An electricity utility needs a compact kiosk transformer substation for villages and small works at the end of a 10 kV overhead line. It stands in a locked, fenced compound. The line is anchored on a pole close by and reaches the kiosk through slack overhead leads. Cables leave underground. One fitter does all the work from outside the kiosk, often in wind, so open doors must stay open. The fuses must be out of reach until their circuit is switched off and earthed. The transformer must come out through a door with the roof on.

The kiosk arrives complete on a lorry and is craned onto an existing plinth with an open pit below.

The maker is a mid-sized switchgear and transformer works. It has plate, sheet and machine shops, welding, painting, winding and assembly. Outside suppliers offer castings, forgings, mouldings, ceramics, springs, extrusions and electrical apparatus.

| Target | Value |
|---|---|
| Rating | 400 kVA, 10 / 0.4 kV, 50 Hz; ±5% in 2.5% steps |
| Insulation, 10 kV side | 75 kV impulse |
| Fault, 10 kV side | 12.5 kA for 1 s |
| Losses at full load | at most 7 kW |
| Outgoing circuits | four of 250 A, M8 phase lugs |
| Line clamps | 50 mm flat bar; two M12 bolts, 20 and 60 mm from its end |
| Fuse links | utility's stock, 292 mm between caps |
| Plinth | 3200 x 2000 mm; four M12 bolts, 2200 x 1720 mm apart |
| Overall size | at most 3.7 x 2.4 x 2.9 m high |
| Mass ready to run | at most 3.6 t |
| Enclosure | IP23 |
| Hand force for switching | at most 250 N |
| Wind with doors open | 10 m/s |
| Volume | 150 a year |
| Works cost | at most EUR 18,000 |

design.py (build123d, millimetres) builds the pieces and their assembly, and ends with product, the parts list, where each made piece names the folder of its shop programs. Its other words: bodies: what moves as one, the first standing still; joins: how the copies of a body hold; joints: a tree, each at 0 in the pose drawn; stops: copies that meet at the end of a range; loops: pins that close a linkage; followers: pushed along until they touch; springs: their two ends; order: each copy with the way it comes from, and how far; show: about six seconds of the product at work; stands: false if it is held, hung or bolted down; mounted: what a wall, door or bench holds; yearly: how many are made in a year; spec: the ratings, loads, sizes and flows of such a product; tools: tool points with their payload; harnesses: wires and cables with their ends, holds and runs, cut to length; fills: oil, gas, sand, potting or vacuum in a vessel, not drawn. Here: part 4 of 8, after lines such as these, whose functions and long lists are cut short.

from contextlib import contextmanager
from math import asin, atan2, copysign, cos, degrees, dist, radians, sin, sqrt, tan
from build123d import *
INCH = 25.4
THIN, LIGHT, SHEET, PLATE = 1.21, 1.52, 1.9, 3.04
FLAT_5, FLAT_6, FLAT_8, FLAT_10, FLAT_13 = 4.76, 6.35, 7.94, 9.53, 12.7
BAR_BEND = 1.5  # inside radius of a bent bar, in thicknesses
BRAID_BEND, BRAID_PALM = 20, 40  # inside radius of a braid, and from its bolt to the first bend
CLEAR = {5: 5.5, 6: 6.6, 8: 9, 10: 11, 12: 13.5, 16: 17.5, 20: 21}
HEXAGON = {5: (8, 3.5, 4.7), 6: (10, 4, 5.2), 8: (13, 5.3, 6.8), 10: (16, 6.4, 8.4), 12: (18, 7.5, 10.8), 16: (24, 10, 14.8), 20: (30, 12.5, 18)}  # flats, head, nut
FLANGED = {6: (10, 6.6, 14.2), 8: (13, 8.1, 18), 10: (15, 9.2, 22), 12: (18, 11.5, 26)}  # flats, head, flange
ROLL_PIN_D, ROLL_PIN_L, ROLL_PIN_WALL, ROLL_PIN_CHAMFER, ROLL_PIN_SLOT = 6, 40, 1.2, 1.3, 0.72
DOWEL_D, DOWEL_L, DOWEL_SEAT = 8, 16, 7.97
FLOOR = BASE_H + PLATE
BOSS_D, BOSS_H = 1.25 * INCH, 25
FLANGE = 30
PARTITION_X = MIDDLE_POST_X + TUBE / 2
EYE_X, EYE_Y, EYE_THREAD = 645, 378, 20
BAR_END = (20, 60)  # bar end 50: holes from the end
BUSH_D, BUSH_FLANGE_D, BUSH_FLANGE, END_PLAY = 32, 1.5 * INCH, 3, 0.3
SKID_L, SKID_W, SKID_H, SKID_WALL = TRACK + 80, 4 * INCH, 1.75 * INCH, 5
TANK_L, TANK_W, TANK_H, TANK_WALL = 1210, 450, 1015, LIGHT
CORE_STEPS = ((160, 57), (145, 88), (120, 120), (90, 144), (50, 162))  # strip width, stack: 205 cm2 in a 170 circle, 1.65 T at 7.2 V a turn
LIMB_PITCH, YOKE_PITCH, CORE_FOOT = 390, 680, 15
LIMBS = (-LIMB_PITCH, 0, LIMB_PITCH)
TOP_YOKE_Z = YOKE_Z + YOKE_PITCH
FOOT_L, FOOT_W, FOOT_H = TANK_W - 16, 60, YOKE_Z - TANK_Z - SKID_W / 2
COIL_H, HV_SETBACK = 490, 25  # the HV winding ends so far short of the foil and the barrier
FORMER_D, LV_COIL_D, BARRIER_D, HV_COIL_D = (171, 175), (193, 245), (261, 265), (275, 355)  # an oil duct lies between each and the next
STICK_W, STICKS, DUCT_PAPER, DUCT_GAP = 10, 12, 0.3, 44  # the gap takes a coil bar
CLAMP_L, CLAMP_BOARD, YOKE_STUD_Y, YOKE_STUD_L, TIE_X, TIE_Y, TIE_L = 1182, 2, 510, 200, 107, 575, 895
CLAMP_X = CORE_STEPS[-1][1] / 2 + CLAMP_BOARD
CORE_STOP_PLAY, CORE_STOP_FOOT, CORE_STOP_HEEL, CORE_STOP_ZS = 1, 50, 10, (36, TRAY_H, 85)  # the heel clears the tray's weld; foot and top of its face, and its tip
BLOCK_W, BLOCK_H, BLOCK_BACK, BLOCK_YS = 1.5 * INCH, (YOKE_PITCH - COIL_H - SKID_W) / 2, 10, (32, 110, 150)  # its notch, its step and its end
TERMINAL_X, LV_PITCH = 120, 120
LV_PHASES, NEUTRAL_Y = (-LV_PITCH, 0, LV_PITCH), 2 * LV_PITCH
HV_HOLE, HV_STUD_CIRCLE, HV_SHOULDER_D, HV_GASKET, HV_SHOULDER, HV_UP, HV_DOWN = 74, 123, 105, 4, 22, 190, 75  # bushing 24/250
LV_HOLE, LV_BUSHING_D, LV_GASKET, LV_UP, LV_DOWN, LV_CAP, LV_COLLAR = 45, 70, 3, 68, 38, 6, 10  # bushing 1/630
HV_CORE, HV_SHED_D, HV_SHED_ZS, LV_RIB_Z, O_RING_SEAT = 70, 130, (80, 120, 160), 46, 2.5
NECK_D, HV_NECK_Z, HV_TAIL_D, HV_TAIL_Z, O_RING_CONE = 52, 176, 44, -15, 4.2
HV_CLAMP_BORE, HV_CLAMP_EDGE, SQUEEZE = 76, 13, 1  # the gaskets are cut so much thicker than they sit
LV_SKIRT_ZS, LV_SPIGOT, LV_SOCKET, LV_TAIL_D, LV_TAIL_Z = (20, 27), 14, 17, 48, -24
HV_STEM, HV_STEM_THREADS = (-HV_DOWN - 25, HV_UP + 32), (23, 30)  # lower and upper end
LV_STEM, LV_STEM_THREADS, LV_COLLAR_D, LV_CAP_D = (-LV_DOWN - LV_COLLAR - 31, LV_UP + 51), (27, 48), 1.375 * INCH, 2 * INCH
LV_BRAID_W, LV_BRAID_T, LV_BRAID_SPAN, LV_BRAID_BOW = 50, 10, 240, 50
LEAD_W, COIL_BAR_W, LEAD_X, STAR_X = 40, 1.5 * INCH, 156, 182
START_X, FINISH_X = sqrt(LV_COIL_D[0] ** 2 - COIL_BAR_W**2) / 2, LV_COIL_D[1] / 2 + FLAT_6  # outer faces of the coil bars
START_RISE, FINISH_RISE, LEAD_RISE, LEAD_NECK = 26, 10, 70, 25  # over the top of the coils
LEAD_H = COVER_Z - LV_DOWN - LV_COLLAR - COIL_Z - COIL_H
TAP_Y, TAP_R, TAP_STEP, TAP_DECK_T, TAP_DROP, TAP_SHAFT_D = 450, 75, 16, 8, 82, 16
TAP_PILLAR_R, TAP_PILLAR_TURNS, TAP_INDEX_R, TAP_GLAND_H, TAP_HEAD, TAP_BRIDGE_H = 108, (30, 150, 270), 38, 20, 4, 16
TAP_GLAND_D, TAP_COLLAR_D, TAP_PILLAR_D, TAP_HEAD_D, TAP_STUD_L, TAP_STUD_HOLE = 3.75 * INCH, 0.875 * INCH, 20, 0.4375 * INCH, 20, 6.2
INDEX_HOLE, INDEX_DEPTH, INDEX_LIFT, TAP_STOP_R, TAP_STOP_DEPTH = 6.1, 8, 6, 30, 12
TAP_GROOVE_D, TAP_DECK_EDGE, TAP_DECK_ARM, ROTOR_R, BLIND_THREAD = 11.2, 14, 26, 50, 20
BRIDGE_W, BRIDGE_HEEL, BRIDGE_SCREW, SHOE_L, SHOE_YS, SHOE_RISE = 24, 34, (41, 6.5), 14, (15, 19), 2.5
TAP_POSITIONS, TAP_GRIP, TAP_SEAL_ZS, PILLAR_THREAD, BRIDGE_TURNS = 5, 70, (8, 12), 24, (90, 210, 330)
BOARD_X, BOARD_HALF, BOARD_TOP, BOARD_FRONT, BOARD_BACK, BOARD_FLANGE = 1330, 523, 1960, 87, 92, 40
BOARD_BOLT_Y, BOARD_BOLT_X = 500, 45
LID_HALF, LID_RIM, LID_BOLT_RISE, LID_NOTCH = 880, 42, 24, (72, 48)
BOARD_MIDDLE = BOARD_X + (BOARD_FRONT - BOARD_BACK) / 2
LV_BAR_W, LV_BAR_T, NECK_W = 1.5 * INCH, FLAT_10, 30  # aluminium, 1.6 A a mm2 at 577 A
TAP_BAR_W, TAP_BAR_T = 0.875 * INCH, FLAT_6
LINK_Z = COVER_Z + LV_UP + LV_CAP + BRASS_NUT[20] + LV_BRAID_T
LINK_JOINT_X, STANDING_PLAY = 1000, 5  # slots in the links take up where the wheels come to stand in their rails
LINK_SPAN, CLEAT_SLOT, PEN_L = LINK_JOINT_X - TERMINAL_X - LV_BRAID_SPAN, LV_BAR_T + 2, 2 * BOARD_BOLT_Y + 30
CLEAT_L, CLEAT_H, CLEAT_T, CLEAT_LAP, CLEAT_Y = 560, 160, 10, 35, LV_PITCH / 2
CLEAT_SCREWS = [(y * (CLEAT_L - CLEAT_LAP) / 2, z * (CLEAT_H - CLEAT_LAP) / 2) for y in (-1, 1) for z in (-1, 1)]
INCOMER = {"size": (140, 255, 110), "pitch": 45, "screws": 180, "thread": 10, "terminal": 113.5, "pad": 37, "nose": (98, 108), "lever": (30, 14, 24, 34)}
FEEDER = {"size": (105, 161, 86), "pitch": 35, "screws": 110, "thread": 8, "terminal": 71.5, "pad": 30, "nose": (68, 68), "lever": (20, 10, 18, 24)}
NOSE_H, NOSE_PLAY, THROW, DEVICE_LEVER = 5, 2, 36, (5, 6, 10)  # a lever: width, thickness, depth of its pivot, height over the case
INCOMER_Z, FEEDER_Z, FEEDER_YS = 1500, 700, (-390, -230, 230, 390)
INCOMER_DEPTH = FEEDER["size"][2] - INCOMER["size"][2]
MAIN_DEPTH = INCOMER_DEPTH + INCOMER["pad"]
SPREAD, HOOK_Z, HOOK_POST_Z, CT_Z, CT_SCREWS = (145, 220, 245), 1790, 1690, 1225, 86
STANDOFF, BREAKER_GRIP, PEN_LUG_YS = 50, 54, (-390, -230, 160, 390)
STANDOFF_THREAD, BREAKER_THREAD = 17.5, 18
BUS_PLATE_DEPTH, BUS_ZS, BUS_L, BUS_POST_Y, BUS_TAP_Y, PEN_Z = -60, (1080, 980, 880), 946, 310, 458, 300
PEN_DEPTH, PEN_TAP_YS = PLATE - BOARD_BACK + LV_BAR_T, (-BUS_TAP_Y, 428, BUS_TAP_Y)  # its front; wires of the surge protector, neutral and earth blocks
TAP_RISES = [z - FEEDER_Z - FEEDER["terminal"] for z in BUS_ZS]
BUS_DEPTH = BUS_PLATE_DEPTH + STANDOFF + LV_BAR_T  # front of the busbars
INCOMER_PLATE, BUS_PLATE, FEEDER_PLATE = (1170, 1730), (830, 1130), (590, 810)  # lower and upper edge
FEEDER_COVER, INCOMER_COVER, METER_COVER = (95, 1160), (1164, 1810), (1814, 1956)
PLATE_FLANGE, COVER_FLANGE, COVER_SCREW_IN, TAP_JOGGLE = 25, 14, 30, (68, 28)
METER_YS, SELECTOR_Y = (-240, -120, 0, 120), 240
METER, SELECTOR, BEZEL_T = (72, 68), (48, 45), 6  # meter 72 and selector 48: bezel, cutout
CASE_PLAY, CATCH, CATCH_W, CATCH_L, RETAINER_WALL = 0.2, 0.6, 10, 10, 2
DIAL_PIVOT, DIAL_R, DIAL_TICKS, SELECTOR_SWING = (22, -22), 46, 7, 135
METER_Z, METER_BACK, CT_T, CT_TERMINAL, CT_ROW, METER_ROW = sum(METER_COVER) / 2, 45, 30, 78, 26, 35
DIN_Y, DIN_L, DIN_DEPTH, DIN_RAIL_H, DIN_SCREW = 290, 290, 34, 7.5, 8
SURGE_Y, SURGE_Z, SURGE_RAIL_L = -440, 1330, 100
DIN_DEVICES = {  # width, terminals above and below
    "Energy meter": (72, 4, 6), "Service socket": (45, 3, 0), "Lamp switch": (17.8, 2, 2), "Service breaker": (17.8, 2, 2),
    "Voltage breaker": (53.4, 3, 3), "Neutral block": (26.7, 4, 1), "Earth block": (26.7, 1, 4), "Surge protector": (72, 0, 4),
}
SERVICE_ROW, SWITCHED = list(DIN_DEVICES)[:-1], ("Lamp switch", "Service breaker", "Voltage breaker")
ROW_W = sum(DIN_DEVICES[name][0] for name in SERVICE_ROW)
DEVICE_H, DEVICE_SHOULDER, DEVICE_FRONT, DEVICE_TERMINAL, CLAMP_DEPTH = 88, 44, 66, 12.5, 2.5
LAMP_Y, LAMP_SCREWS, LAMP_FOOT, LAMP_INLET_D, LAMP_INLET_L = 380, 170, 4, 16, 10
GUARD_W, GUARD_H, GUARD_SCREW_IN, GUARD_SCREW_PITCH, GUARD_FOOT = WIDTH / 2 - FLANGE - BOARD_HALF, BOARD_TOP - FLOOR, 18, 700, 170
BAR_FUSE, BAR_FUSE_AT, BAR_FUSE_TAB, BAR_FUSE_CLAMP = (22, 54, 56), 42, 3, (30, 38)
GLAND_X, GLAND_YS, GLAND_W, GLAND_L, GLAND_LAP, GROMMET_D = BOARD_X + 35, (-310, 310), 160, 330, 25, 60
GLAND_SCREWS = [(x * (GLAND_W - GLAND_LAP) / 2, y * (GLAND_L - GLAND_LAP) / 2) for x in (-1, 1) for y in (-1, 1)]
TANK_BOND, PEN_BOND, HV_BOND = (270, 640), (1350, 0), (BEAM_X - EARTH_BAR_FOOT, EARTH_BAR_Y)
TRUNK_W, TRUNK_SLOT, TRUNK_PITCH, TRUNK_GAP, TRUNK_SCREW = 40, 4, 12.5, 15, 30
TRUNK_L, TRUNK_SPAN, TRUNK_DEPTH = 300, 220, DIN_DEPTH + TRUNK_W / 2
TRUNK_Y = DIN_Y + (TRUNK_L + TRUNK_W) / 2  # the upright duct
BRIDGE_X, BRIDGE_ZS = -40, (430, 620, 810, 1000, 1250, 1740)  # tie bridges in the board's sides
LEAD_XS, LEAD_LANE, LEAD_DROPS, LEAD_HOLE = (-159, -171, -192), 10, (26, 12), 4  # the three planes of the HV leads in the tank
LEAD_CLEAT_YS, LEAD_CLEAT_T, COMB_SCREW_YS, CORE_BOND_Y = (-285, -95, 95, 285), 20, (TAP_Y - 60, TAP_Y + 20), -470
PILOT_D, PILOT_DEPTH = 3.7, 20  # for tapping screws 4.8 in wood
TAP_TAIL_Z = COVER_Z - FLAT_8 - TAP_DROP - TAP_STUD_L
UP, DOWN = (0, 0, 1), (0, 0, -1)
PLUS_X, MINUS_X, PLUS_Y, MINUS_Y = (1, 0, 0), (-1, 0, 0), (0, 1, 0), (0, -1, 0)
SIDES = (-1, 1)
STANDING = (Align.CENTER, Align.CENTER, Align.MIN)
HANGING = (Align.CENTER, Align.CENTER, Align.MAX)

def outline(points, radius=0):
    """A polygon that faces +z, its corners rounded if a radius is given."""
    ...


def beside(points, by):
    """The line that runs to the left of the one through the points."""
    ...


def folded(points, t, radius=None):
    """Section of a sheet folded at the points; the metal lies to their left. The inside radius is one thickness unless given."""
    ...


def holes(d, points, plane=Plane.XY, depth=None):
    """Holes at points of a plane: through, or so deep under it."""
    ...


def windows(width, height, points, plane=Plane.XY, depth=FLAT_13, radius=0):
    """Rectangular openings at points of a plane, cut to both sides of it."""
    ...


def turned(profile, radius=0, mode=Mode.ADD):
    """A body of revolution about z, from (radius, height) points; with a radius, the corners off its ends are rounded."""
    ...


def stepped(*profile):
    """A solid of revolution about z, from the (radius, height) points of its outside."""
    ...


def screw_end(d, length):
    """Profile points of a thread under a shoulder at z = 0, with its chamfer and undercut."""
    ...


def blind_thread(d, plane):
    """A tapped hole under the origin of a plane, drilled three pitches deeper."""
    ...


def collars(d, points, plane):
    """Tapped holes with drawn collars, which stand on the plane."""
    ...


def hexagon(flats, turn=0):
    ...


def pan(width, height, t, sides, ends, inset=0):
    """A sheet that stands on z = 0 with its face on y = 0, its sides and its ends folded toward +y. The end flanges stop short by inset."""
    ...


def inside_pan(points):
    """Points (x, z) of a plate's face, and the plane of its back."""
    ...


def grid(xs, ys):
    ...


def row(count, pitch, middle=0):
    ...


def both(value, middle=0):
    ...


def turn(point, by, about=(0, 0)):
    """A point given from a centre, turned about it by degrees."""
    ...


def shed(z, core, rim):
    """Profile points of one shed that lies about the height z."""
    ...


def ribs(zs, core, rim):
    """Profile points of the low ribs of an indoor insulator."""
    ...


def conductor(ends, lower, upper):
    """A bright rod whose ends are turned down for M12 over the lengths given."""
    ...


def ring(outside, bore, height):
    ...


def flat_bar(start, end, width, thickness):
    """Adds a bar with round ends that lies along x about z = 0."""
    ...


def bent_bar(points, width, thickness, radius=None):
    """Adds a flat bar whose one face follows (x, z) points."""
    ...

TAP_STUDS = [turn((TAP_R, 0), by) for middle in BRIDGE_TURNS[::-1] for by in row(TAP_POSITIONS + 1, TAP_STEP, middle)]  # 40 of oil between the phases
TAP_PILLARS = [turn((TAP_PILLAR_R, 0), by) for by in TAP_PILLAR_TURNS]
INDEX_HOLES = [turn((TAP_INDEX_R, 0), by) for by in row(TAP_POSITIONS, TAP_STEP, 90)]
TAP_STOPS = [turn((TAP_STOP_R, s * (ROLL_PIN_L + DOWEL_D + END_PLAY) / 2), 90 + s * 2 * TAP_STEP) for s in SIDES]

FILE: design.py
def make_clamp_board():
    with BuildPart() as board:
        Box(2 * LIMB_PITCH + CORE_STEPS[0][0], CLAMP_BOARD, SKID_W, align=(Align.CENTER, Align.MAX, Align.CENTER))
    return board.part


def make_core_foot():
    """The yoke lies in its notch and the clamps on its ends, which keep the core off the tank's walls."""
    with BuildPart() as foot:
        Box(FOOT_L, FOOT_W, FOOT_H, align=STANDING)
        with Locations((0, 0, CORE_FOOT)):
            Box(2 * CLAMP_X, FOOT_W, FOOT_H, align=STANDING, mode=Mode.SUBTRACT)
    return foot.part


def make_core_stop():
    """It stands on the tank's floor with its back, y = 0, against an end wall. Its ramp guides a lower clamp down, and its face holds the active part lengthwise in transport."""
    face, (low, high, tip) = (TANK_L - CLAMP_L) / 2 - CORE_STOP_PLAY, CORE_STOP_ZS
    foot = [(0, CORE_STOP_HEEL), (CORE_STOP_HEEL, 0), (CORE_STOP_FOOT, 0), (CORE_STOP_FOOT, CORE_STOP_HEEL)]
    with BuildPart() as stop:
        extrude(Plane.YZ * outline([*foot, (face, low), (face, high), (0, tip)], 1), FLAT_10 / 2, both=True)
    return stop.part


def make_coil_block():
    """Its back, on y = 0, lies against a clamp. Its steps press both windings, and its notch passes the coil bars."""
    (notch, step_at, end), high = BLOCK_YS, BLOCK_H + HV_SETBACK
    half = [(notch, BLOCK_BACK), (notch, BLOCK_H), (step_at, BLOCK_H), (step_at, high), (end, high), (end, 0)]
    with BuildPart() as block:
        extrude(outline([*half, *[(-x, y) for x, y in half[::-1]]], 7), BLOCK_W / 2, both=True)
    return block.part


TAP_LANES = [(LEAD_XS[0], z) for z in row(6, LEAD_LANE, 25)] + [(LEAD_XS[1], z) for z in row(6, LEAD_LANE, -10)]
LINK_LANE, START_LANE, RETURN_LANE = (LEAD_XS[2], 0), (LEAD_XS[2], 40), (LEAD_XS[1], 70)
CLEAT_HOLES = [*TAP_LANES, LINK_LANE, START_LANE, RETURN_LANE]
COMB_H = TAP_TAIL_Z - TOP_YOKE_Z - SKID_W / 2 - 4
COMB_HOLES = [(y, COMB_H + 4 - LEAD_DROPS[x < 0]) for x, y in TAP_STUDS]


def make_lead_cleat():
    """It is screwed into the upper clamp, whose middle is y = 0, and holds the HV leads apart and off the steel."""
    web, mouth, z = -CLAMP_X - SKID_WALL, -CLAMP_X - SKID_H - 8, SKID_W / 2 - SKID_WALL
    edge, top = LEAD_XS[2] - 12, 84
    with BuildPart() as cleat:
        half = [(web, z), (mouth, z), (mouth, top), (edge, top)]
        extrude(outline([*half, *[(x, END_PLAY - y) for x, y in half[::-1]]], 6), LEAD_CLEAT_T / 2, both=True)
        holes(LEAD_HOLE, CLEAT_HOLES)
        holes(PILOT_D, [(-TIE_X, 0)], Plane((0, z, 0), PLUS_X, PLUS_Y), PILOT_DEPTH)
    return cleat.part


def make_lead_comb():
    """It stands on the upper clamp and takes the eighteen leads from under the tap switch."""
    with BuildPart() as comb:
        with BuildSketch() as face:
            Rectangle(2 * TAP_R + 20, COMB_H, align=(Align.CENTER, Align.MIN))
            fillet(face.vertices().group_by(Axis.Y)[-1], 6)
        extrude(amount=LEAD_CLEAT_T / 2, both=True)
        holes(LEAD_HOLE, COMB_HOLES)
        holes(PILOT_D, [(y - TAP_Y, 0) for y in COMB_SCREW_YS], Plane.XZ, PILOT_DEPTH)
    return comb.part


def make_coil_former():
    return ring(FORMER_D[1], FORMER_D[0], COIL_H)


def make_lv_winding():
    """Foil as wide as the coil is high."""
    return ring(LV_COIL_D[1], LV_COIL_D[0], COIL_H)


def coil_bar_line(rise, reach):
    """Up through the coil, out under the clamp and up again to the weld, well away from the paper."""
    return [(0, 0), (0, COIL_H + rise), (reach, COIL_H + rise), (reach, COIL_H + LEAD_RISE)]


START_LINE, FINISH_LINE = coil_bar_line(START_RISE, LEAD_X - START_X), coil_bar_line(FINISH_RISE, STAR_X - FINISH_X)


def coil_bar(line):
    """An end of the foil is welded along its whole width to the bar, which is wound in with it."""
    with BuildPart() as bar:
        formed_bar(line, COIL_BAR_W, FLAT_6)
    return bar.part


def make_start_bar():
    return coil_bar(START_LINE)


def make_finish_bar():
    return coil_bar(FINISH_LINE)


def duct_strip(tube, winding, gap=0):
    """Sticks on a paper web that lies against a tube: oil rises between them over the winding's face. A gap toward +x takes a coil bar."""
    web, first = tube + copysign(2 * DUCT_PAPER, winding - tube), degrees(asin((gap + 2 * STICK_W) / tube)) if gap else 180 / STICKS
    with BuildPart() as strip:
        with BuildSketch():
            with PolarLocations(tube / 2, STICKS, first, 360 - 2 * first, endpoint=True):
                Rectangle(2 * abs(winding - tube), STICK_W)
            add(Sketch([Face(Wire.make_circle(max(tube, web) / 2), [Wire.make_circle(min(tube, web) / 2)])]))
            Circle(max(tube, winding) / 2, mode=Mode.INTERSECT)
            Circle(min(tube, winding) / 2, mode=Mode.SUBTRACT)
            if gap:
                Rectangle(tube, gap, align=(Align.MIN, Align.CENTER), mode=Mode.SUBTRACT)
        extrude(amount=COIL_H)
    return strip.part


def make_inner_duct_strip():
    return duct_strip(FORMER_D[1], LV_COIL_D[0], DUCT_GAP)


def make_middle_duct_strip():
    return duct_strip(BARRIER_D[0], LV_COIL_D[1], DUCT_GAP)


def make_outer_duct_strip():
    return duct_strip(BARRIER_D[1], HV_COIL_D[0])


def make_barrier_tube():
    return ring(BARRIER_D[1], BARRIER_D[0], COIL_H)


def make_hv_winding():
    """Enamelled wire, tapped in steps of 2.5% from 5% over to 5% under the rated turns."""
    return ring(HV_COIL_D[1], HV_COIL_D[0], COIL_H - 2 * HV_SETBACK)


def lead_eye(x, top):
    """Adds a lead's eye under a bushing. z = 0 is the top of the coils."""
    extrude(Plane.XZ.offset(-top) * folded([(x, LEAD_H - LEAD_NECK), (x, LEAD_H), (TERMINAL_X - 22, LEAD_H)], FLAT_6, 10), LEAD_W / 2, both=True)
    holes(CLEAR[20], [(TERMINAL_X, top)], Plane.XY.offset(LEAD_H), FLAT_6)


def band(points, width):
    """A strip of even width along the points."""
    return outline([*beside(points, width / 2), *beside(points, -width / 2)[::-1]])


def lv_lead(phase):
    y = LV_PHASES[phase] - LIMBS[phase]
    with BuildPart() as lead:
        extrude(Plane.YZ.offset(LEAD_X) * band([(0, LEAD_RISE), (0, LEAD_RISE + LEAD_W / 2), (y, LEAD_H - LEAD_NECK - LEAD_W / 2), (y, LEAD_H - LEAD_NECK)], LEAD_W), -FLAT_6)
        lead_eye(LEAD_X, y)
    return lead.part


def make_lv_lead_a():
    return lv_lead(0)


def make_lv_lead_b():
    return lv_lead(1)


def make_lv_lead_c():
    return lv_lead(2)

def make_star_bar():
    with BuildPart() as bar:
        with BuildSketch(Plane.YZ.offset(STAR_X)):
            with Locations((0, LEAD_RISE)):
                Rectangle(2 * LIMB_PITCH + LEAD_W, LEAD_W, align=(Align.CENTER, Align.MIN))
            with Locations((NEUTRAL_Y, LEAD_RISE)):
                Rectangle(LEAD_W, LEAD_H - LEAD_RISE - LEAD_NECK, align=(Align.CENTER, Align.MIN))
        extrude(amount=-FLAT_6)
        lead_eye(STAR_X, NEUTRAL_Y)
    return bar.part


def cone_seat(stem, top):
    """Cuts the cone in which a cap wedges an O-ring against the stem, and squeezes it by 18%."""
    turned([(stem / 2, top - O_RING_CONE), (stem / 2 + O_RING_CONE, top), (stem / 2, top)], mode=Mode.SUBTRACT)


def make_hv_bushing():
    """z = 0 is the top of the tank cover, as for the LV bushing, its foot, and the stems and gaskets of both."""
    r, shoulder, bore = HV_CORE / 2, HV_SHOULDER_D / 2, CLEAR[12] / 2
    sheds = [point for z in HV_SHED_ZS for point in shed(z, HV_CORE, HV_SHED_D)]
    with BuildPart() as bushing:
        turned([(bore, HV_SHOULDER), (r, HV_SHOULDER), *sheds[:-1], (NECK_D / 2, HV_NECK_Z), (NECK_D / 2, HV_UP), (bore, HV_UP)], 3.5)
        turned([(bore, -HV_DOWN), (HV_TAIL_D / 2, -HV_DOWN), (r, HV_TAIL_Z), (r, HV_GASKET), (shoulder, HV_GASKET), (shoulder, HV_SHOULDER), (bore, HV_SHOULDER)])
        cone_seat(12, HV_UP)
    return bushing.part


def make_hv_bushing_gasket():
    return ring(HV_SHOULDER_D, HV_HOLE - 3, HV_GASKET + SQUEEZE)


def make_bushing_clamp():
    with BuildPart() as clamp:
        with BuildSketch():
            Circle(HV_STUD_CIRCLE / 2 + HV_CLAMP_EDGE)
            Circle(HV_CLAMP_BORE / 2, mode=Mode.SUBTRACT)
            split(bisect_by=Plane.YZ.offset(1))
        extrude(amount=FLAT_6)
        holes(CLEAR[10], [turn((HV_STUD_CIRCLE / 2, 0), by) for by in both(45)])
    return clamp.part


def make_hv_stem():
    """Its upper end runs on plain through the O-ring."""
    return conductor(HV_STEM, HV_STEM_THREADS[0] + 4, HV_STEM_THREADS[1] + 8)


def make_lv_stem():
    """Its collar draws the porcelain against the cover."""
    with BuildPart() as stem:
        with Locations((0, 0, LV_STEM[0])):
            Cylinder(10, LV_STEM[1] - LV_STEM[0], align=STANDING)
        chamfer(stem.edges().filter_by(GeomType.CIRCLE), 2)
        with Locations((0, 0, -LV_DOWN)):
            Cylinder(LV_COLLAR_D / 2, LV_COLLAR, align=HANGING)
    return stem.part


def make_lv_bushing():
    r, spigot, bore = LV_BUSHING_D / 2, LV_HOLE / 2 - 1, CLEAR[20] / 2
    with BuildPart() as bushing:
        turned([(bore, LV_GASKET), (r, LV_GASKET), (r, LV_SKIRT_ZS[0]), (NECK_D / 2, LV_SKIRT_ZS[1]), *ribs([LV_RIB_Z], NECK_D, LV_BUSHING_D), (NECK_D / 2, LV_UP), (bore, LV_UP)], 3)
        turned([(bore, -LV_SPIGOT), (spigot, -LV_SPIGOT), (spigot, LV_GASKET), (bore, LV_GASKET)])
        cone_seat(20, LV_UP)
    return bushing.part


def make_lv_bushing_foot():
    r, bore = LV_BUSHING_D / 2, CLEAR[20] / 2
    with BuildPart() as foot:
        turned([(bore, -LV_DOWN), (LV_TAIL_D / 2, -LV_DOWN), (r, LV_TAIL_Z), (r, -FLAT_8), (LV_HOLE / 2, -FLAT_8), (LV_HOLE / 2, -LV_SOCKET), (bore, -LV_SOCKET)])
    return foot.part


def make_lv_bushing_gasket():
    return ring(LV_BUSHING_D, LV_HOLE - 1, LV_GASKET + SQUEEZE)


def make_lv_bushing_cap():
    return ring(LV_CAP_D, 20.5, LV_CAP)


def make_o_ring(bore, cord):
    with BuildPart() as seal_ring:
        Torus((bore + cord) / 2, cord / 2)
    return seal_ring.part


def make_lv_braid():
    """From a stem, which is the z axis, to a link. Its bow keeps all movement of the transformer off the bushing."""
    end = LV_BRAID_W / 2
    with BuildPart() as braid:
        bent_bar([(-end, 0), (BRAID_PALM, 0), (LV_BRAID_SPAN / 2, LV_BRAID_BOW), (LV_BRAID_SPAN - BRAID_PALM, 0), (LV_BRAID_SPAN + end, 0)], LV_BRAID_W, LV_BRAID_T, BRAID_BEND)
        holes(CLEAR[20], [(0, 0)])
        holes(CLEAR[12], [(LV_BRAID_SPAN, 0)])
    return braid.part


def make_tap_gland():
    """Bearing and seal bore of the tap switch, with a hole for each of its five positions."""
    with BuildPart() as gland:
        Cylinder(TAP_GLAND_D / 2, TAP_GLAND_H, align=STANDING)
        Hole(TAP_SHAFT_D / 2)
        Cone(TAP_SHAFT_D / 2 + 1, TAP_SHAFT_D / 2, 2.5, align=STANDING, mode=Mode.SUBTRACT)  # lead-in for the O-ring
        holes(INDEX_HOLE, INDEX_HOLES, Plane.XY.offset(TAP_GLAND_H), INDEX_DEPTH)
        holes(DOWEL_SEAT, TAP_STOPS, Plane.XY.offset(TAP_GLAND_H), TAP_STOP_DEPTH)
    return gland.part


ROTOR_Z = -FLAT_8 - TAP_DROP + TAP_HEAD + TAP_BRIDGE_H  # its underside, from the top of the cover
ROTOR_T, ROTOR_DISC, ROTOR_SOCKET, TAP_HANDLE_T = 2 * INCH, 4.5, 18, 20  # the tall hub keeps the shaft and its pin 30 from the bridges
TAP_SHAFT_Z = ROTOR_Z + ROTOR_T - ROTOR_SOCKET
TAP_PIN_ZS = (TAP_SHAFT_Z + ROTOR_SOCKET / 2, TAP_GLAND_H + END_PLAY + TAP_HANDLE_T / 2)
BRIDGE_HOLES = grid(BRIDGE_SCREW[:1], both(BRIDGE_SCREW[1]))
BRIDGE_SCREWS = [turn(point, by) for by in BRIDGE_TURNS for point in BRIDGE_HOLES]


def make_tap_shaft():
    r, top, (low, high) = TAP_SHAFT_D / 2 - 0.03, TAP_GLAND_H + END_PLAY + TAP_HANDLE_T, TAP_SEAL_ZS
    with BuildPart() as shaft:
        stepped((r - 1, TAP_SHAFT_Z), (r, TAP_SHAFT_Z + 1), (r, low), (TAP_GROOVE_D / 2, low), (TAP_GROOVE_D / 2, high), (r, high), (r, top - 2), (r - 1, top))
        with Locations((0, 0, -FLAT_8 - END_PLAY)):
            Cylinder(TAP_COLLAR_D / 2, 5, align=HANGING)
        holes(ROLL_PIN_D, grid([0], TAP_PIN_ZS), Plane.YZ)
    return shaft.part


def make_tap_handle():
    with BuildPart() as handle:
        flat_bar(-TAP_GRIP, TAP_INDEX_R + 20, ROLL_PIN_L, TAP_HANDLE_T)
        Hole(TAP_SHAFT_D / 2)
        holes(12, [(TAP_INDEX_R, 0)])
        holes(ROLL_PIN_D, [(0, 0)], Plane.XZ)
    return handle.part


def make_index_body():
    with BuildPart() as body:
        Cylinder(6, 20, align=HANGING)
        extrude(hexagon(14), 7)
        Hole(3.05)
    return body.part


def make_index_pin():
    with BuildPart() as pin:
        turned([(0, -26), (2.5, -26), (2.98, -25.5), (2.98, 7), (7, 7), (7, 20), (12.5, 24), (12.5, 31), (0, 31)])
    return pin.part


def make_tap_pillar():
    with BuildPart() as pillar:
        stepped(*screw_end(12, PILLAR_THREAD), (TAP_PILLAR_D / 2, 0), (TAP_PILLAR_D / 2, TAP_DROP - BOSS_H))
        blind_thread(8, Plane.XY.offset(TAP_DROP - BOSS_H))
    return pillar.part


def make_tap_deck():
    with BuildPart() as deck:
        with BuildSketch() as plan:
            Circle(TAP_R + TAP_DECK_EDGE)
            for by in TAP_PILLAR_TURNS:
                with Locations(turn((TAP_PILLAR_R / 2, 0), by)):
                    SlotCenterToCenter(TAP_PILLAR_R, TAP_DECK_ARM, rotation=by)
            fillet(plan.vertices().sort_by_distance((0, 0, 0))[:6], 6)
        extrude(amount=-TAP_DECK_T)
        holes(TAP_STUD_HOLE, TAP_STUDS)
        holes(CLEAR[8], TAP_PILLARS)
    return deck.part


def make_tap_stud():
    """Its head is the fixed contact; the tap lead is soldered into the cup in its tail."""
    with BuildPart() as stud:
        stepped((2.3, -TAP_STUD_L), (3, 0.7 - TAP_STUD_L), (3, 0), (TAP_HEAD_D / 2, 0), (TAP_HEAD_D / 2, TAP_HEAD - 1.5), (3, TAP_HEAD))
        holes(3, [(0, 0)], Plane.YX.offset(TAP_STUD_L), 6)
    return stud.part


def make_tap_rotor():
    with BuildPart() as rotor:
        Cylinder(ROTOR_R, ROTOR_DISC, align=STANDING)
        Cylinder(ROLL_PIN_L / 2, ROTOR_T, align=STANDING)
        holes(TAP_SHAFT_D, [(0, 0)], Plane.XY.offset(ROTOR_T), ROTOR_SOCKET)
        holes(ROLL_PIN_D, [(0, ROTOR_T - ROTOR_SOCKET / 2)], Plane.YZ)
        holes(CLEAR[5], BRIDGE_SCREWS)
    return rotor.part


def make_tap_bridge():
    """A cranked leaf spring under the rotor, whose shoe joins two neighbouring studs. It is bent 1.8 further down than it sits: 24 N on each."""
    sole = THIN - TAP_BRIDGE_H
    half = list(zip(SHOE_YS, (sole, sole + SHOE_RISE)))
    with BuildPart() as bridge:
        extrude(Plane.XZ * folded([(TAP_R, sole), (ROTOR_R, sole), (ROTOR_R, 0), (BRIDGE_HEEL, 0)], THIN, 2 * THIN), BRIDGE_W / 2, both=True)
        extrude(Plane.YZ.offset(TAP_R) * folded([*half[::-1], *[(-y, z) for y, z in half]], THIN, 2 * THIN), SHOE_L / 2, both=True)
        holes(CLEAR[5], BRIDGE_HOLES)
    return bridge.part


# ---------------------------------------------------------------- low-voltage board; its pieces face -y, like the doors


def cover_screws(cover):
    return (cover[0] + COVER_SCREW_IN, cover[1] - COVER_SCREW_IN)


def breaker_screws(breaker, x, z):
    return grid(both(breaker["pitch"] / 2, x), both(breaker["screws"] / 2, z))


CT_FEET = [(x, CT_Z) for y in LV_PHASES for x in both(CT_SCREWS / 2, y)]
SURGE_SCREWS = grid(both(SURGE_RAIL_L / 2 - DIN_SCREW, SURGE_Y), [SURGE_Z])
INCOMER_SCREWS = breaker_screws(INCOMER, 0, INCOMER_Z) + CT_FEET + SURGE_SCREWS
FEEDER_SCREWS = [point for y in FEEDER_YS for point in breaker_screws(FEEDER, y, FEEDER_Z)]
COVER_SCREW_ZS = [z - FLOOR for cover in (FEEDER_COVER, INCOMER_COVER, METER_COVER) for z in cover_screws(cover)]
GUARD_SCREW_ZS = row(3, GUARD_SCREW_PITCH, GUARD_H / 2)
RAIL_SCREWS = grid(both(DIN_L / 2 - DIN_SCREW), [0])
DUCT_SCREWS = grid(both(TRUNK_L / 2 - TRUNK_SCREW), both(TRUNK_SPAN / 2)) + grid([TRUNK_Y - DIN_Y], both((TRUNK_SPAN + TRUNK_W) / 2 - TRUNK_SCREW))


def make_board_side():
    y = BOARD_HALF - BOARD_BOLT_Y
    with BuildPart() as side:
        pan(BOARD_FRONT + BOARD_BACK, BOARD_TOP - FLOOR, PLATE, BOARD_FLANGE, BOARD_FLANGE)
        holes(CLEAR[10], grid(both(BOARD_BOLT_X), [y]))
        for s in SIDES:
            collars(6, grid(COVER_SCREW_ZS, [0]), Plane((s * ((BOARD_FRONT + BOARD_BACK) / 2 - PLATE), y, 0), UP, (-s, 0, 0)))
        collars(6, *inside_pan(grid([0], GUARD_SCREW_ZS)))
        holes(CLEAR[10], [(y, PEN_Z - FLOOR)], Plane.YZ)
        windows(6, 10, grid(both(9, BRIDGE_X), [z - FLOOR for z in BRIDGE_ZS]), Plane.XZ, PLATE)
    return side.part


def make_board_guard():
    """It closes the way to the bare bars between the board and the wall. Upside down it serves the other side."""
    with BuildPart() as guard:
        pan(GUARD_W, GUARD_H, SHEET, FLANGE, FLANGE)
        holes(CLEAR[6], grid([GUARD_SCREW_IN], GUARD_SCREW_ZS), Plane.YZ, GUARD_W)
        holes(CLEAR[6], [(GUARD_FOOT, GUARD_SCREW_IN)])
    return guard.part


def mounting_plate(edges, tapped=(), clear=()):
    with BuildPart() as plate:
        pan(2 * (BOARD_HALF - PLATE), edges[1] - edges[0], PLATE, PLATE_FLANGE, PLATE_FLANGE)
        if tapped:
            collars(5, *inside_pan([(x, z - edges[0]) for x, z in tapped]))
        if clear:
            holes(CLEAR[10], [(x, z - edges[0]) for x, z in clear], Plane.XZ)
    return plate.part


def make_incomer_plate():
    return mounting_plate(INCOMER_PLATE, INCOMER_SCREWS, grid(LV_PHASES, [HOOK_POST_Z]))


def make_busbar_plate():
    return mounting_plate(BUS_PLATE, clear=grid(both(BUS_POST_Y), BUS_ZS))


def make_feeder_plate():
    return mounting_plate(FEEDER_PLATE, FEEDER_SCREWS)


def front_cover(edges, openings):
    """openings: width, height, x, z."""
    with BuildPart() as cover:
        pan(2 * (BOARD_HALF - 8), edges[1] - edges[0], LIGHT, 0, COVER_FLANGE, inset=BOARD_FLANGE)
        holes(CLEAR[6], grid(both(BOARD_BOLT_Y), [z - edges[0] for z in cover_screws(edges)]), Plane.XZ)
        for width, height, x, z in openings:
            windows(width, height, [(x, z - edges[0])], Plane.XZ)
    return cover.part


def nose_window(breaker):
    return [size + NOSE_PLAY for size in breaker["nose"]]


def make_feeder_cover():
    return front_cover(FEEDER_COVER, [(*nose_window(FEEDER), y, FEEDER_Z) for y in FEEDER_YS])


def make_incomer_cover():
    return front_cover(INCOMER_COVER, [(*nose_window(INCOMER), 0, INCOMER_Z), (round(ROW_W) + 2, 46, DIN_Y, INCOMER_Z)])


def make_meter_cover():
    z = METER_Z - METER_COVER[0]
    with BuildPart() as cover:
        add(front_cover(METER_COVER, [*[(METER[1], METER[1], y, METER_Z) for y in METER_YS], (SELECTOR[1], SELECTOR[1], SELECTOR_Y, METER_Z)]))
        holes(CLEAR[6], grid(both(LAMP_SCREWS / 2, LAMP_Y), [z]), Plane.XZ)
        holes(CLEAR[LAMP_INLET_D], [(LAMP_Y, z)], Plane.XZ)
    return cover.part


def make_board_lid():
    """A tray from the partition, at x = 0, to the covers: it stays the board and shuts the bare bars in from above."""
    length, (deep, wide) = BOARD_X + BOARD_FRONT + LIGHT - PARTITION_X, LID_NOTCH
    with BuildPart() as lid:
        extrude(Plane.XZ * folded([(0, LID_RIM), (0, 0), (length, 0), (length, LID_RIM)], LIGHT), LID_HALF, both=True)
        windows(2 * deep, wide, grid([0], both(EYE_Y)), depth=LID_RIM)  # for the lifting posts
        holes(CLEAR[10], grid([BOARD_MIDDLE - BOARD_BOLT_X - PARTITION_X], both(BOARD_BOLT_Y)))
        holes(CLEAR[10], grid(both(BOARD_BOLT_Y), [LID_BOLT_RISE]), Plane.YZ.offset(LIGHT), LIGHT)
    return lid.part


def make_busbar_fuse():
    """Its tab is bolted to a busbar, so that no thin wire leaves the bar unfused."""
    with BuildPart() as carrier:
        with Locations((0, BAR_FUSE_AT / 4)):
            Box(BAR_FUSE[0], BAR_FUSE_AT, BAR_FUSE_TAB, align=STANDING)
        holes(CLEAR[8], [(0, 0)])
        with Locations((0, BAR_FUSE_AT)):
            Box(*BAR_FUSE, align=STANDING)
        wire_clamps(BAR_FUSE[0], 1, Plane((BAR_FUSE[0] / 2, *BAR_FUSE_CLAMP), PLUS_Y, PLUS_X))
    return carrier.part


def breaker_terminals(breaker):
    return grid(row(3, breaker["pitch"]), both(breaker["terminal"]))


def toggle(width, thickness, sunk, proud):
    """The lever of a breaker, which rocks about the x axis."""
    length = sunk + proud - thickness / 2
    with BuildPart() as arm:
        with BuildSketch(Plane.YZ):
            with Locations((0, length / 2)):
                SlotCenterToCenter(length, thickness, rotation=90)
        extrude(amount=width / 2, both=True)
    return arm.part


def toggle_slot(front, width, thickness, sunk, _):
    """Cuts the slot whose ends stop a lever."""
    lean = radians(THROW / 2)
    windows(width + END_PLAY, 2 * sunk * tan(lean) + thickness / cos(lean), [(0, 0)], Plane.XY.offset(front), sunk + thickness / 2)


def moulded_breaker(breaker):
    (width, height, depth), pitch = breaker["size"], breaker["pitch"]
    with BuildPart() as case:
        Box(width, height, depth, align=STANDING)
        with Locations(*[(x, y, breaker["pad"]) for x, y in grid(row(3, pitch), both(height / 2))]):
            Box(0.7 * pitch, 0.25 * height, depth, align=STANDING, mode=Mode.SUBTRACT)
        holes(breaker["thread"], breaker_terminals(breaker), Plane.XY.offset(breaker["pad"]), BREAKER_THREAD)
        holes(5.4, breaker_screws(breaker, 0, 0))
        holes(10, breaker_screws(breaker, 0, 0), Plane.XY.offset(depth), depth - BREAKER_GRIP)
        with Locations((0, 0, depth)):
            Box(*breaker["nose"], NOSE_H, align=STANDING)
        toggle_slot(depth + NOSE_H, *breaker["lever"])
    return case.part


def make_incomer():
    return moulded_breaker(INCOMER)


def make_feeder_breaker():
    return moulded_breaker(FEEDER)


def make_incomer_toggle():
    return toggle(*INCOMER["lever"])


def make_feeder_breaker_toggle():
    return toggle(*FEEDER["lever"])


def clamp_pitch(width, count):
    return min(17.5, (width - 2) / count)


def wire_clamps(width, count, plane):
    """Cuts the mouths of a row of screw clamps into a face."""
    if count:
        pitch = clamp_pitch(width, count)
        windows(min(9, pitch - 1.2), 9, grid(row(count, pitch), [0]), plane, CLAMP_DEPTH)


def make_current_transformer():
    with BuildPart() as case:
        Box(CT_SCREWS + 14, CT_T, 5, align=STANDING)
        holes(CLEAR[5], grid(both(CT_SCREWS / 2), [0]))
        Box(70, CT_T, 94, align=STANDING)
        windows(40.5, 10.5, [(0, INCOMER["pad"] + LV_BAR_T / 2)], Plane.XZ, CT_T / 2)
        wire_clamps(CT_ROW, 3, Plane((0, CT_T / 2, CT_TERMINAL), PLUS_X, PLUS_Y))  # S1 and twice S2
    return case.part


def make_busbar_insulator():
    with BuildPart() as post:
        turned([(0, 0), (18, 0), (25, 15), (25, STANDOFF - 15), (18, STANDOFF), (0, STANDOFF)])
        holes(10, [(0, 0)], Plane.XY.offset(STANDOFF), STANDOFF_THREAD)
        holes(10, [(0, 0)], Plane.YX, STANDOFF_THREAD)
    return post.part


def spreader(phase, way, lap=0):
    """Adds a narrow bar from the incomer's terminal out to the bars' pitch, up (1) or down (-1). The origin is the incomer's middle."""
    near, far = (phase - 1) * INCOMER["pitch"], LV_PHASES[phase]
    points = [(near, INCOMER["terminal"] - 14), (near, SPREAD[0]), (far, SPREAD[1]), (far, SPREAD[2] + lap)]
    extrude(Plane.XZ * band([(x, way * z) for x, z in points], NECK_W), LV_BAR_T)
    holes(CLEAR[10], [(near, way * INCOMER["terminal"])], Plane.XZ)


def upper_spreader(phase):
    with BuildPart() as bar:
        spreader(phase, 1, BAR_END[0])
        holes(CLEAR[10], [(LV_PHASES[phase], SPREAD[2])], Plane.XZ)
    return bar.part


def make_outer_spreader():
    """Phase A; turned over it is phase C."""
    return upper_spreader(0)


def make_middle_spreader():
    return upper_spreader(1)


HOOK_BACK, HOOK_JOINT = MAIN_DEPTH - INCOMER_DEPTH + PLATE + STANDOFF, BOARD_X + MAIN_DEPTH - LINK_JOINT_X
HOOK_TOP, HOOK_FOOT = HOOK_Z - INCOMER_Z, LINK_Z + LV_BAR_T - INCOMER_Z
HOOK_LINE = [(LV_BAR_T, SPREAD[2] - BAR_END[0]), (LV_BAR_T, HOOK_TOP), (HOOK_BACK, HOOK_TOP), (HOOK_BACK, HOOK_FOOT), (HOOK_JOINT + BAR_END[0], HOOK_FOOT)]


def formed_bar(points, width, thickness):
    """Adds a flat bar whose one face follows (y, z) points."""
    extrude(Plane.YZ * folded(points, thickness, BAR_BEND * thickness), width / 2, both=True)


def make_incoming_bar():
    """It comes over the incomer's plate from behind, and is bolted to the back of a spreader."""
    with BuildPart() as bar:
        formed_bar(HOOK_LINE, LV_BAR_W, LV_BAR_T)
        holes(CLEAR[10], [(0, SPREAD[2])], Plane.XZ, LV_BAR_T)
        holes(CLEAR[10], [(0, HOOK_POST_Z - INCOMER_Z)], Plane.XZ)
        holes(CLEAR[12], [(0, HOOK_JOINT)])
    return bar.part


def lv_dropper(phase):
    x, z = LV_PHASES[phase], BUS_ZS[phase] - INCOMER_Z
    with BuildPart() as bar:
        spreader(phase, -1)
        extrude(Plane.XZ * band([(x, -SPREAD[2]), (x, z - BAR_END[0])], LV_BAR_W), LV_BAR_T)
        holes(CLEAR[12], [(x, z)], Plane.XZ)
    return bar.part


def make_lv_dropper_a():
    return lv_dropper(0)


def make_lv_dropper_b():
    return lv_dropper(1)


def make_lv_dropper_c():
    return lv_dropper(2)


def make_busbar_spacer():
    return ring(LV_BAR_W, CLEAR[12], MAIN_DEPTH - BUS_DEPTH)


def tap_places(phase):
    return [y + (phase - 1) * FEEDER["pitch"] for y in FEEDER_YS]


def busbar_holes(phase):
    """Their places along the bar, by thread."""
    return {12: [LV_PHASES[phase]], 10: both(BUS_POST_Y), 8: [*tap_places(phase), *both(BUS_TAP_Y)]}


def busbar(phase):
    with BuildPart() as bar:
        Box(BUS_L, LV_BAR_W, LV_BAR_T, align=HANGING)
        for d, xs in busbar_holes(phase).items():
            holes(CLEAR[d], grid(xs, [0]))
    return bar.part


def make_outer_busbar():
    """Phase A; turned end for end it is phase C."""
    return busbar(0)


def make_middle_busbar():
    return busbar(1)


def tap_line(phase):
    y, z = FEEDER["pad"] - BUS_DEPTH, TAP_RISES[phase]
    return [(0, -10), (0, z - TAP_JOGGLE[0]), (y, z - TAP_JOGGLE[1]), (y, z + 16)]


def feeder_tap(phase):
    """The origin is on the breaker's terminal."""
    with BuildPart() as bar:
        formed_bar(tap_line(phase), TAP_BAR_W, TAP_BAR_T)
        holes(CLEAR[8], [(0, 0), (0, TAP_RISES[phase])], Plane.XZ)
    return bar.part


def make_feeder_tap_a():
    return feeder_tap(0)


def make_feeder_tap_b():
    return feeder_tap(1)


def make_feeder_tap_c():
    return feeder_tap(2)


def make_lv_link():
    with BuildPart() as bar:
        with Locations(((LINK_SPAN - STANDING_PLAY) / 2, 0)):
            Box(LINK_SPAN + STANDING_PLAY + 2 * BAR_END[0], LV_BAR_W, LV_BAR_T, align=STANDING)
        holes(CLEAR[12], [(LINK_SPAN, 0)])
        with BuildSketch():
            SlotCenterToCenter(2 * STANDING_PLAY, CLEAR[12])
        extrude(amount=LV_BAR_T, mode=Mode.SUBTRACT)
    return bar.part


NEUTRAL_TOP, NEUTRAL_JOINT = LINK_Z + LV_BAR_T - PEN_Z, BOARD_X - BOARD_BACK + PLATE - LINK_JOINT_X
NEUTRAL_LINE = [(LV_BAR_T, -BAR_END[0]), (LV_BAR_T, NEUTRAL_TOP), (NEUTRAL_JOINT + BAR_END[0], NEUTRAL_TOP)]


def make_neutral_bar():
    """The origin is its bolt, on the back of the PEN bar."""
    with BuildPart() as bar:
        formed_bar(NEUTRAL_LINE, LV_BAR_W, LV_BAR_T)
        holes(CLEAR[12], [(0, 0)], Plane.XZ)
        holes(CLEAR[12], [(0, NEUTRAL_JOINT)])
    return bar.part


PEN_HOLES = {12: [NEUTRAL_Y], 10: [*both(BOARD_BOLT_Y), *PEN_LUG_YS, PEN_BOND[1]], 8: PEN_TAP_YS}


def make_pen_bar():
    with BuildPart() as bar:
        Box(PEN_L, LV_BAR_W, LV_BAR_T, align=STANDING)
        for d, xs in PEN_HOLES.items():
            holes(CLEAR[d], grid(xs, [0]))
    return bar.part


def make_bar_cleat():
    with BuildPart() as cleat:
        with BuildSketch():
            RectangleRounded(CLEAT_L, CLEAT_H, 8)
            with Locations(*grid(row(4, LV_PITCH), [0])):
                SlotCenterToCenter(LV_BAR_W, CLEAT_SLOT, mode=Mode.SUBTRACT)
        extrude(amount=CLEAT_T)
        holes(CLEAR[8], CLEAT_SCREWS)
    return cleat.part


def make_rail_bracket():
    """It brings the rail and its ducts up behind the cover. The origin is the rail's middle."""
    y, z = DIN_DEPTH - INCOMER_DEPTH, (TRUNK_SPAN + TRUNK_W) / 2 + 10
    with BuildPart() as bracket:
        extrude(Plane.YZ.offset(-TRUNK_L / 2) * folded([(y, z), (0, z), (0, -z), (y, -z)], PLATE), TRUNK_L + TRUNK_W)
        collars(5, *inside_pan(RAIL_SCREWS + DUCT_SCREWS))
    return bracket.part


def make_tie_bar():
    """It joins the sides. The meters' wires are tied to the upper one, the site's cables to the lower."""
    with BuildPart() as bar:
        Box(2 * (BOARD_HALF - PLATE), INCH, FLAT_6, align=HANGING)
    return bar.part


def symmetric(half):
    return outline([*half, *[(-y, z) for y, z in half[::-1]]])


def duct(length, gaps):
    """Slotted duct 40 x 40; fingers are broken out at the gaps: place, width, side."""
    with BuildPart() as trough:
        half = [(20, 0), (20, 29), (17.9, 31), (17.9, 35), (18.7, 35), (18.7, 37.2), (17.9, 38.8), (16.4, 38.8), (16.4, 30.4), (18.5, 28.4), (18.5, 2)]
        extrude(Plane.YZ * symmetric(half), length / 2, both=True)
        holes(CLEAR[5], grid(both(length / 2 - TRUNK_SCREW), [0]))
        slots = grid(row(int(length / TRUNK_PITCH), TRUNK_PITCH), SIDES)
        whole = [(x, TRUNK_SLOT, s) for x, s in slots if all(s != side or abs(x - at) > width / 2 + TRUNK_SLOT + 1 for at, width, side in gaps)]
        for x, width, side in whole + gaps:
            with Locations((x, side * TRUNK_W / 2, 8)):
                Box(width, TRUNK_W / 2, TRUNK_W, align=STANDING, mode=Mode.SUBTRACT)
    return trough.part


def along_rail(name):
    """A device's middle, from the rail's."""
    widths = [DIN_DEVICES[other][0] for other in SERVICE_ROW[: SERVICE_ROW.index(name) + 1]]
    return sum(widths) - (widths[-1] + ROW_W) / 2


def make_cross_duct():
    return duct(TRUNK_L, [(along_rail(name), TRUNK_GAP, side) for name in SERVICE_ROW for side in SIDES])


def make_upright_duct():
    return duct(TRUNK_SPAN + TRUNK_W, [(x, TRUNK_W, 1) for x in both(TRUNK_SPAN / 2)])


def duct_lid(length):
    with BuildPart() as lid:
        extrude(Plane.YZ * symmetric([(20, TRUNK_W), (20, 31.5), (18.7, 31.5), (17.9, 33), (17.9, 35), (18.7, 35), (18.7, 38.8)]), length / 2, both=True)
    return lid.part


def make_cross_duct_lid():
    return duct_lid(TRUNK_L)


def make_upright_duct_lid():
    return duct_lid(TRUNK_SPAN + TRUNK_W)


def din_rail(length):
    """DIN rail 35 x 7.5."""
    with BuildPart() as rail:
        extrude(Plane.YZ * symmetric([(13.5, 0), (13.5, 6.5), (17.5, 6.5), (17.5, DIN_RAIL_H), (12.5, DIN_RAIL_H), (12.5, 1)]), length / 2, both=True)
        holes(5.3, grid(both(length / 2 - DIN_SCREW), [0]))
    return rail.part


def make_din_rail():
    return din_rail(DIN_L)


def make_short_din_rail():
    return din_rail(SURGE_RAIL_L)


def device_side(side):
    """The upper (1) or lower (-1) row of a rail device's terminals."""
    return Plane((0, side * DEVICE_H / 2, DEVICE_TERMINAL), PLUS_X, (0, side, 0))


def device_lever(name):
    return (round(DIN_DEVICES[name][0]) - 6, *DEVICE_LEVER)


def rail_device(name):
    """A modular case with a DIN foot; z = 0 is the front of the rail's lips."""
    pitch, upper, lower = DIN_DEVICES[name]
    width = pitch - 0.2
    with BuildPart() as case:
        with Locations((0, 0, -5.5)):
            Box(width, DEVICE_H, DEVICE_SHOULDER + 5.5, align=STANDING)
        Box(width, 45, DEVICE_FRONT, align=STANDING)
        Box(width, 33.6, 5.5, align=HANGING, mode=Mode.SUBTRACT)
        Box(width, 35.2, 1.1, align=HANGING, mode=Mode.SUBTRACT)
        for side, count in zip(SIDES, (lower, upper)):
            wire_clamps(pitch, count, device_side(side))
            if count:
                holes(4.5, grid(row(count, clamp_pitch(pitch, count)), [side * (DEVICE_H / 2 - 5)]), Plane.XY.offset(DEVICE_SHOULDER), 12)  # for the screwdriver
        if name in SWITCHED:
            toggle_slot(DEVICE_FRONT, *device_lever(name))
        elif name.endswith("socket"):
            holes(39, [(0, 0)], Plane.XY.offset(DEVICE_FRONT), 17.5)  # CEE 7/3
            holes(5.5, grid(both(9.5), [0]), Plane.XY.offset(DEVICE_FRONT), 38)
        elif name.endswith("meter"):
            windows(48, 22, [(0, 5)], Plane.XY.offset(DEVICE_FRONT), 1)
    return case.part


def make_surge_protector():
    return rail_device("Surge protector")


def make_energy_meter():
    return rail_device("Energy meter")


def make_voltage_breaker():
    return rail_device("Voltage breaker")


def make_service_breaker():
    return rail_device("Service breaker")


def make_service_socket():
    return rail_device("Service socket")


def make_lamp_switch():
    return rail_device("Lamp switch")


def make_voltage_breaker_toggle():
    return toggle(*device_lever("Voltage breaker"))


def make_service_breaker_toggle():
    return toggle(*device_lever("Service breaker"))


def make_lamp_switch_toggle():
    return toggle(*device_lever("Lamp switch"))


def make_neutral_block():
    return rail_device("Neutral block")


def make_earth_block():
    return rail_device("Earth block")


def instrument(bezel, cutout, terminals):
    """Adds a square case behind its bezel."""
    Box(bezel, bezel, BEZEL_T, align=STANDING)
    Box(cutout - 2 * CASE_PLAY, cutout - 2 * CASE_PLAY, METER_BACK, align=HANGING)
    wire_clamps(METER_ROW, terminals, Plane.XY.offset(-METER_BACK))

def make_ammeter():
    with BuildPart() as meter:
        instrument(*METER, 2)
        windows(2 * CATCH, CATCH_W + 1, grid(both(METER[1] / 2 - CASE_PLAY), [0]), Plane.XY.offset(-LIGHT - CATCH_L / 2), CATCH_L / 2)
        windows(62, 62, [(0, 0)], Plane.XY.offset(BEZEL_T), 1)
        with Locations((*DIAL_PIVOT, BEZEL_T - 1)):
            with PolarLocations(DIAL_R, DIAL_TICKS, 90, 90, endpoint=True):
                Box(6, 1.2, 1, mode=Mode.SUBTRACT)
            with PolarLocations(DIAL_R / 2 - 4, 1, 125):
                Box(DIAL_R, 1.2, 0.6, align=STANDING)  # pointer
    return meter.part


def make_voltmeter():
    return make_ammeter()


def make_meter_retainer():
    """Pushed over a meter's case from behind, up to the cover; its two pawls drop into the case's notches."""
    x, tip = METER[1] / 2, METER[1] / 2 - CASE_PLAY - CATCH
    with BuildPart() as frame:
        Box(2 * (x + RETAINER_WALL), 2 * (x + RETAINER_WALL), CATCH_L, align=HANGING)
        windows(2 * x, 2 * x, [(0, 0)], depth=CATCH_L)
        for s in SIDES:
            extrude(Plane.XZ * outline([(s * x, 0), (s * x, -CATCH_L), (s * tip, -CATCH_L), (s * tip, -CATCH_L / 2)]), CATCH_W / 2, both=True)
    return frame.part


def make_voltmeter_switch():
    x, root = SELECTOR[1] / 2 + CATCH, SELECTOR[1] / 2 - CASE_PLAY
    with BuildPart() as switch:
        instrument(*SELECTOR, 6)
        extrude(Plane.XZ * outline([(-x, -LIGHT), (x, -LIGHT), (root, -CATCH_L), (-root, -CATCH_L)]), CATCH_W / 2, both=True)  # spring catches
        holes(8.1, [(0, 0)], Plane.XY.offset(BEZEL_T), 16)
    return switch.part


def make_selector_knob():
    with BuildPart() as knob:
        Cylinder(4, 15, align=HANGING)
        Cylinder(14, 6, align=STANDING)
        Box(8, 34, 22, align=STANDING)
    return knob.part


def make_lamp():
    with BuildPart() as lamp:
        with BuildSketch():
            SlotOverall(LAMP_SCREWS - 30, 100)
        extrude(amount=70)
        fillet(lamp.edges().group_by(Axis.Z)[-1], 35)
        Box(LAMP_SCREWS + 20, 24, LAMP_FOOT, align=STANDING)
        holes(CLEAR[6], grid(both(LAMP_SCREWS / 2), [0]))
        Cylinder(LAMP_INLET_D / 2, LAMP_INLET_L, align=HANGING)  # rear cable entry
    return lamp.part


def make_gland_plate():
    with BuildPart() as plate:
        with BuildSketch():
            RectangleRounded(GLAND_W, GLAND_L, 5)
        extrude(amount=SHEET)
        holes(GROMMET_D, [(0, y - GLAND_YS[1]) for y in FEEDER_YS[2:]])
        holes(CLEAR[6], GLAND_SCREWS)
    return plate.part


def make_grommet():
    """Its skin is cut when a cable is drawn in."""
    r = GROMMET_D / 2
    with BuildPart() as grommet:
        turned([(0, 3), (r + 4, 3), (r + 4, 0), (r, 0), (r, -SHEET), (r + 3, -SHEET), (r + 1, -5), (r - 6, -5), (r - 6, 2), (0, 2)])
    return grommet.part


# ---------------------------------------------------------------- standard parts


def shank(d, length):
    turned([(0, -length), (d / 2 - 0.6, -length), (d / 2, 0.6 - length), (d / 2, 0), (0, 0)])


def make_bolt(d, length):
    with BuildPart() as bolt:
        shank(d, length)
        extrude(hexagon(HEXAGON[d][0]), HEXAGON[d][1])
    return bolt.part


def make_flange_bolt(d, length):
    flats, head, flange = FLANGED[d]
    with BuildPart() as bolt:
        shank(d, length)
        Cylinder(flange / 2, 0.15 * d, align=STANDING)
        extrude(hexagon(flats), head)
    return bolt.part
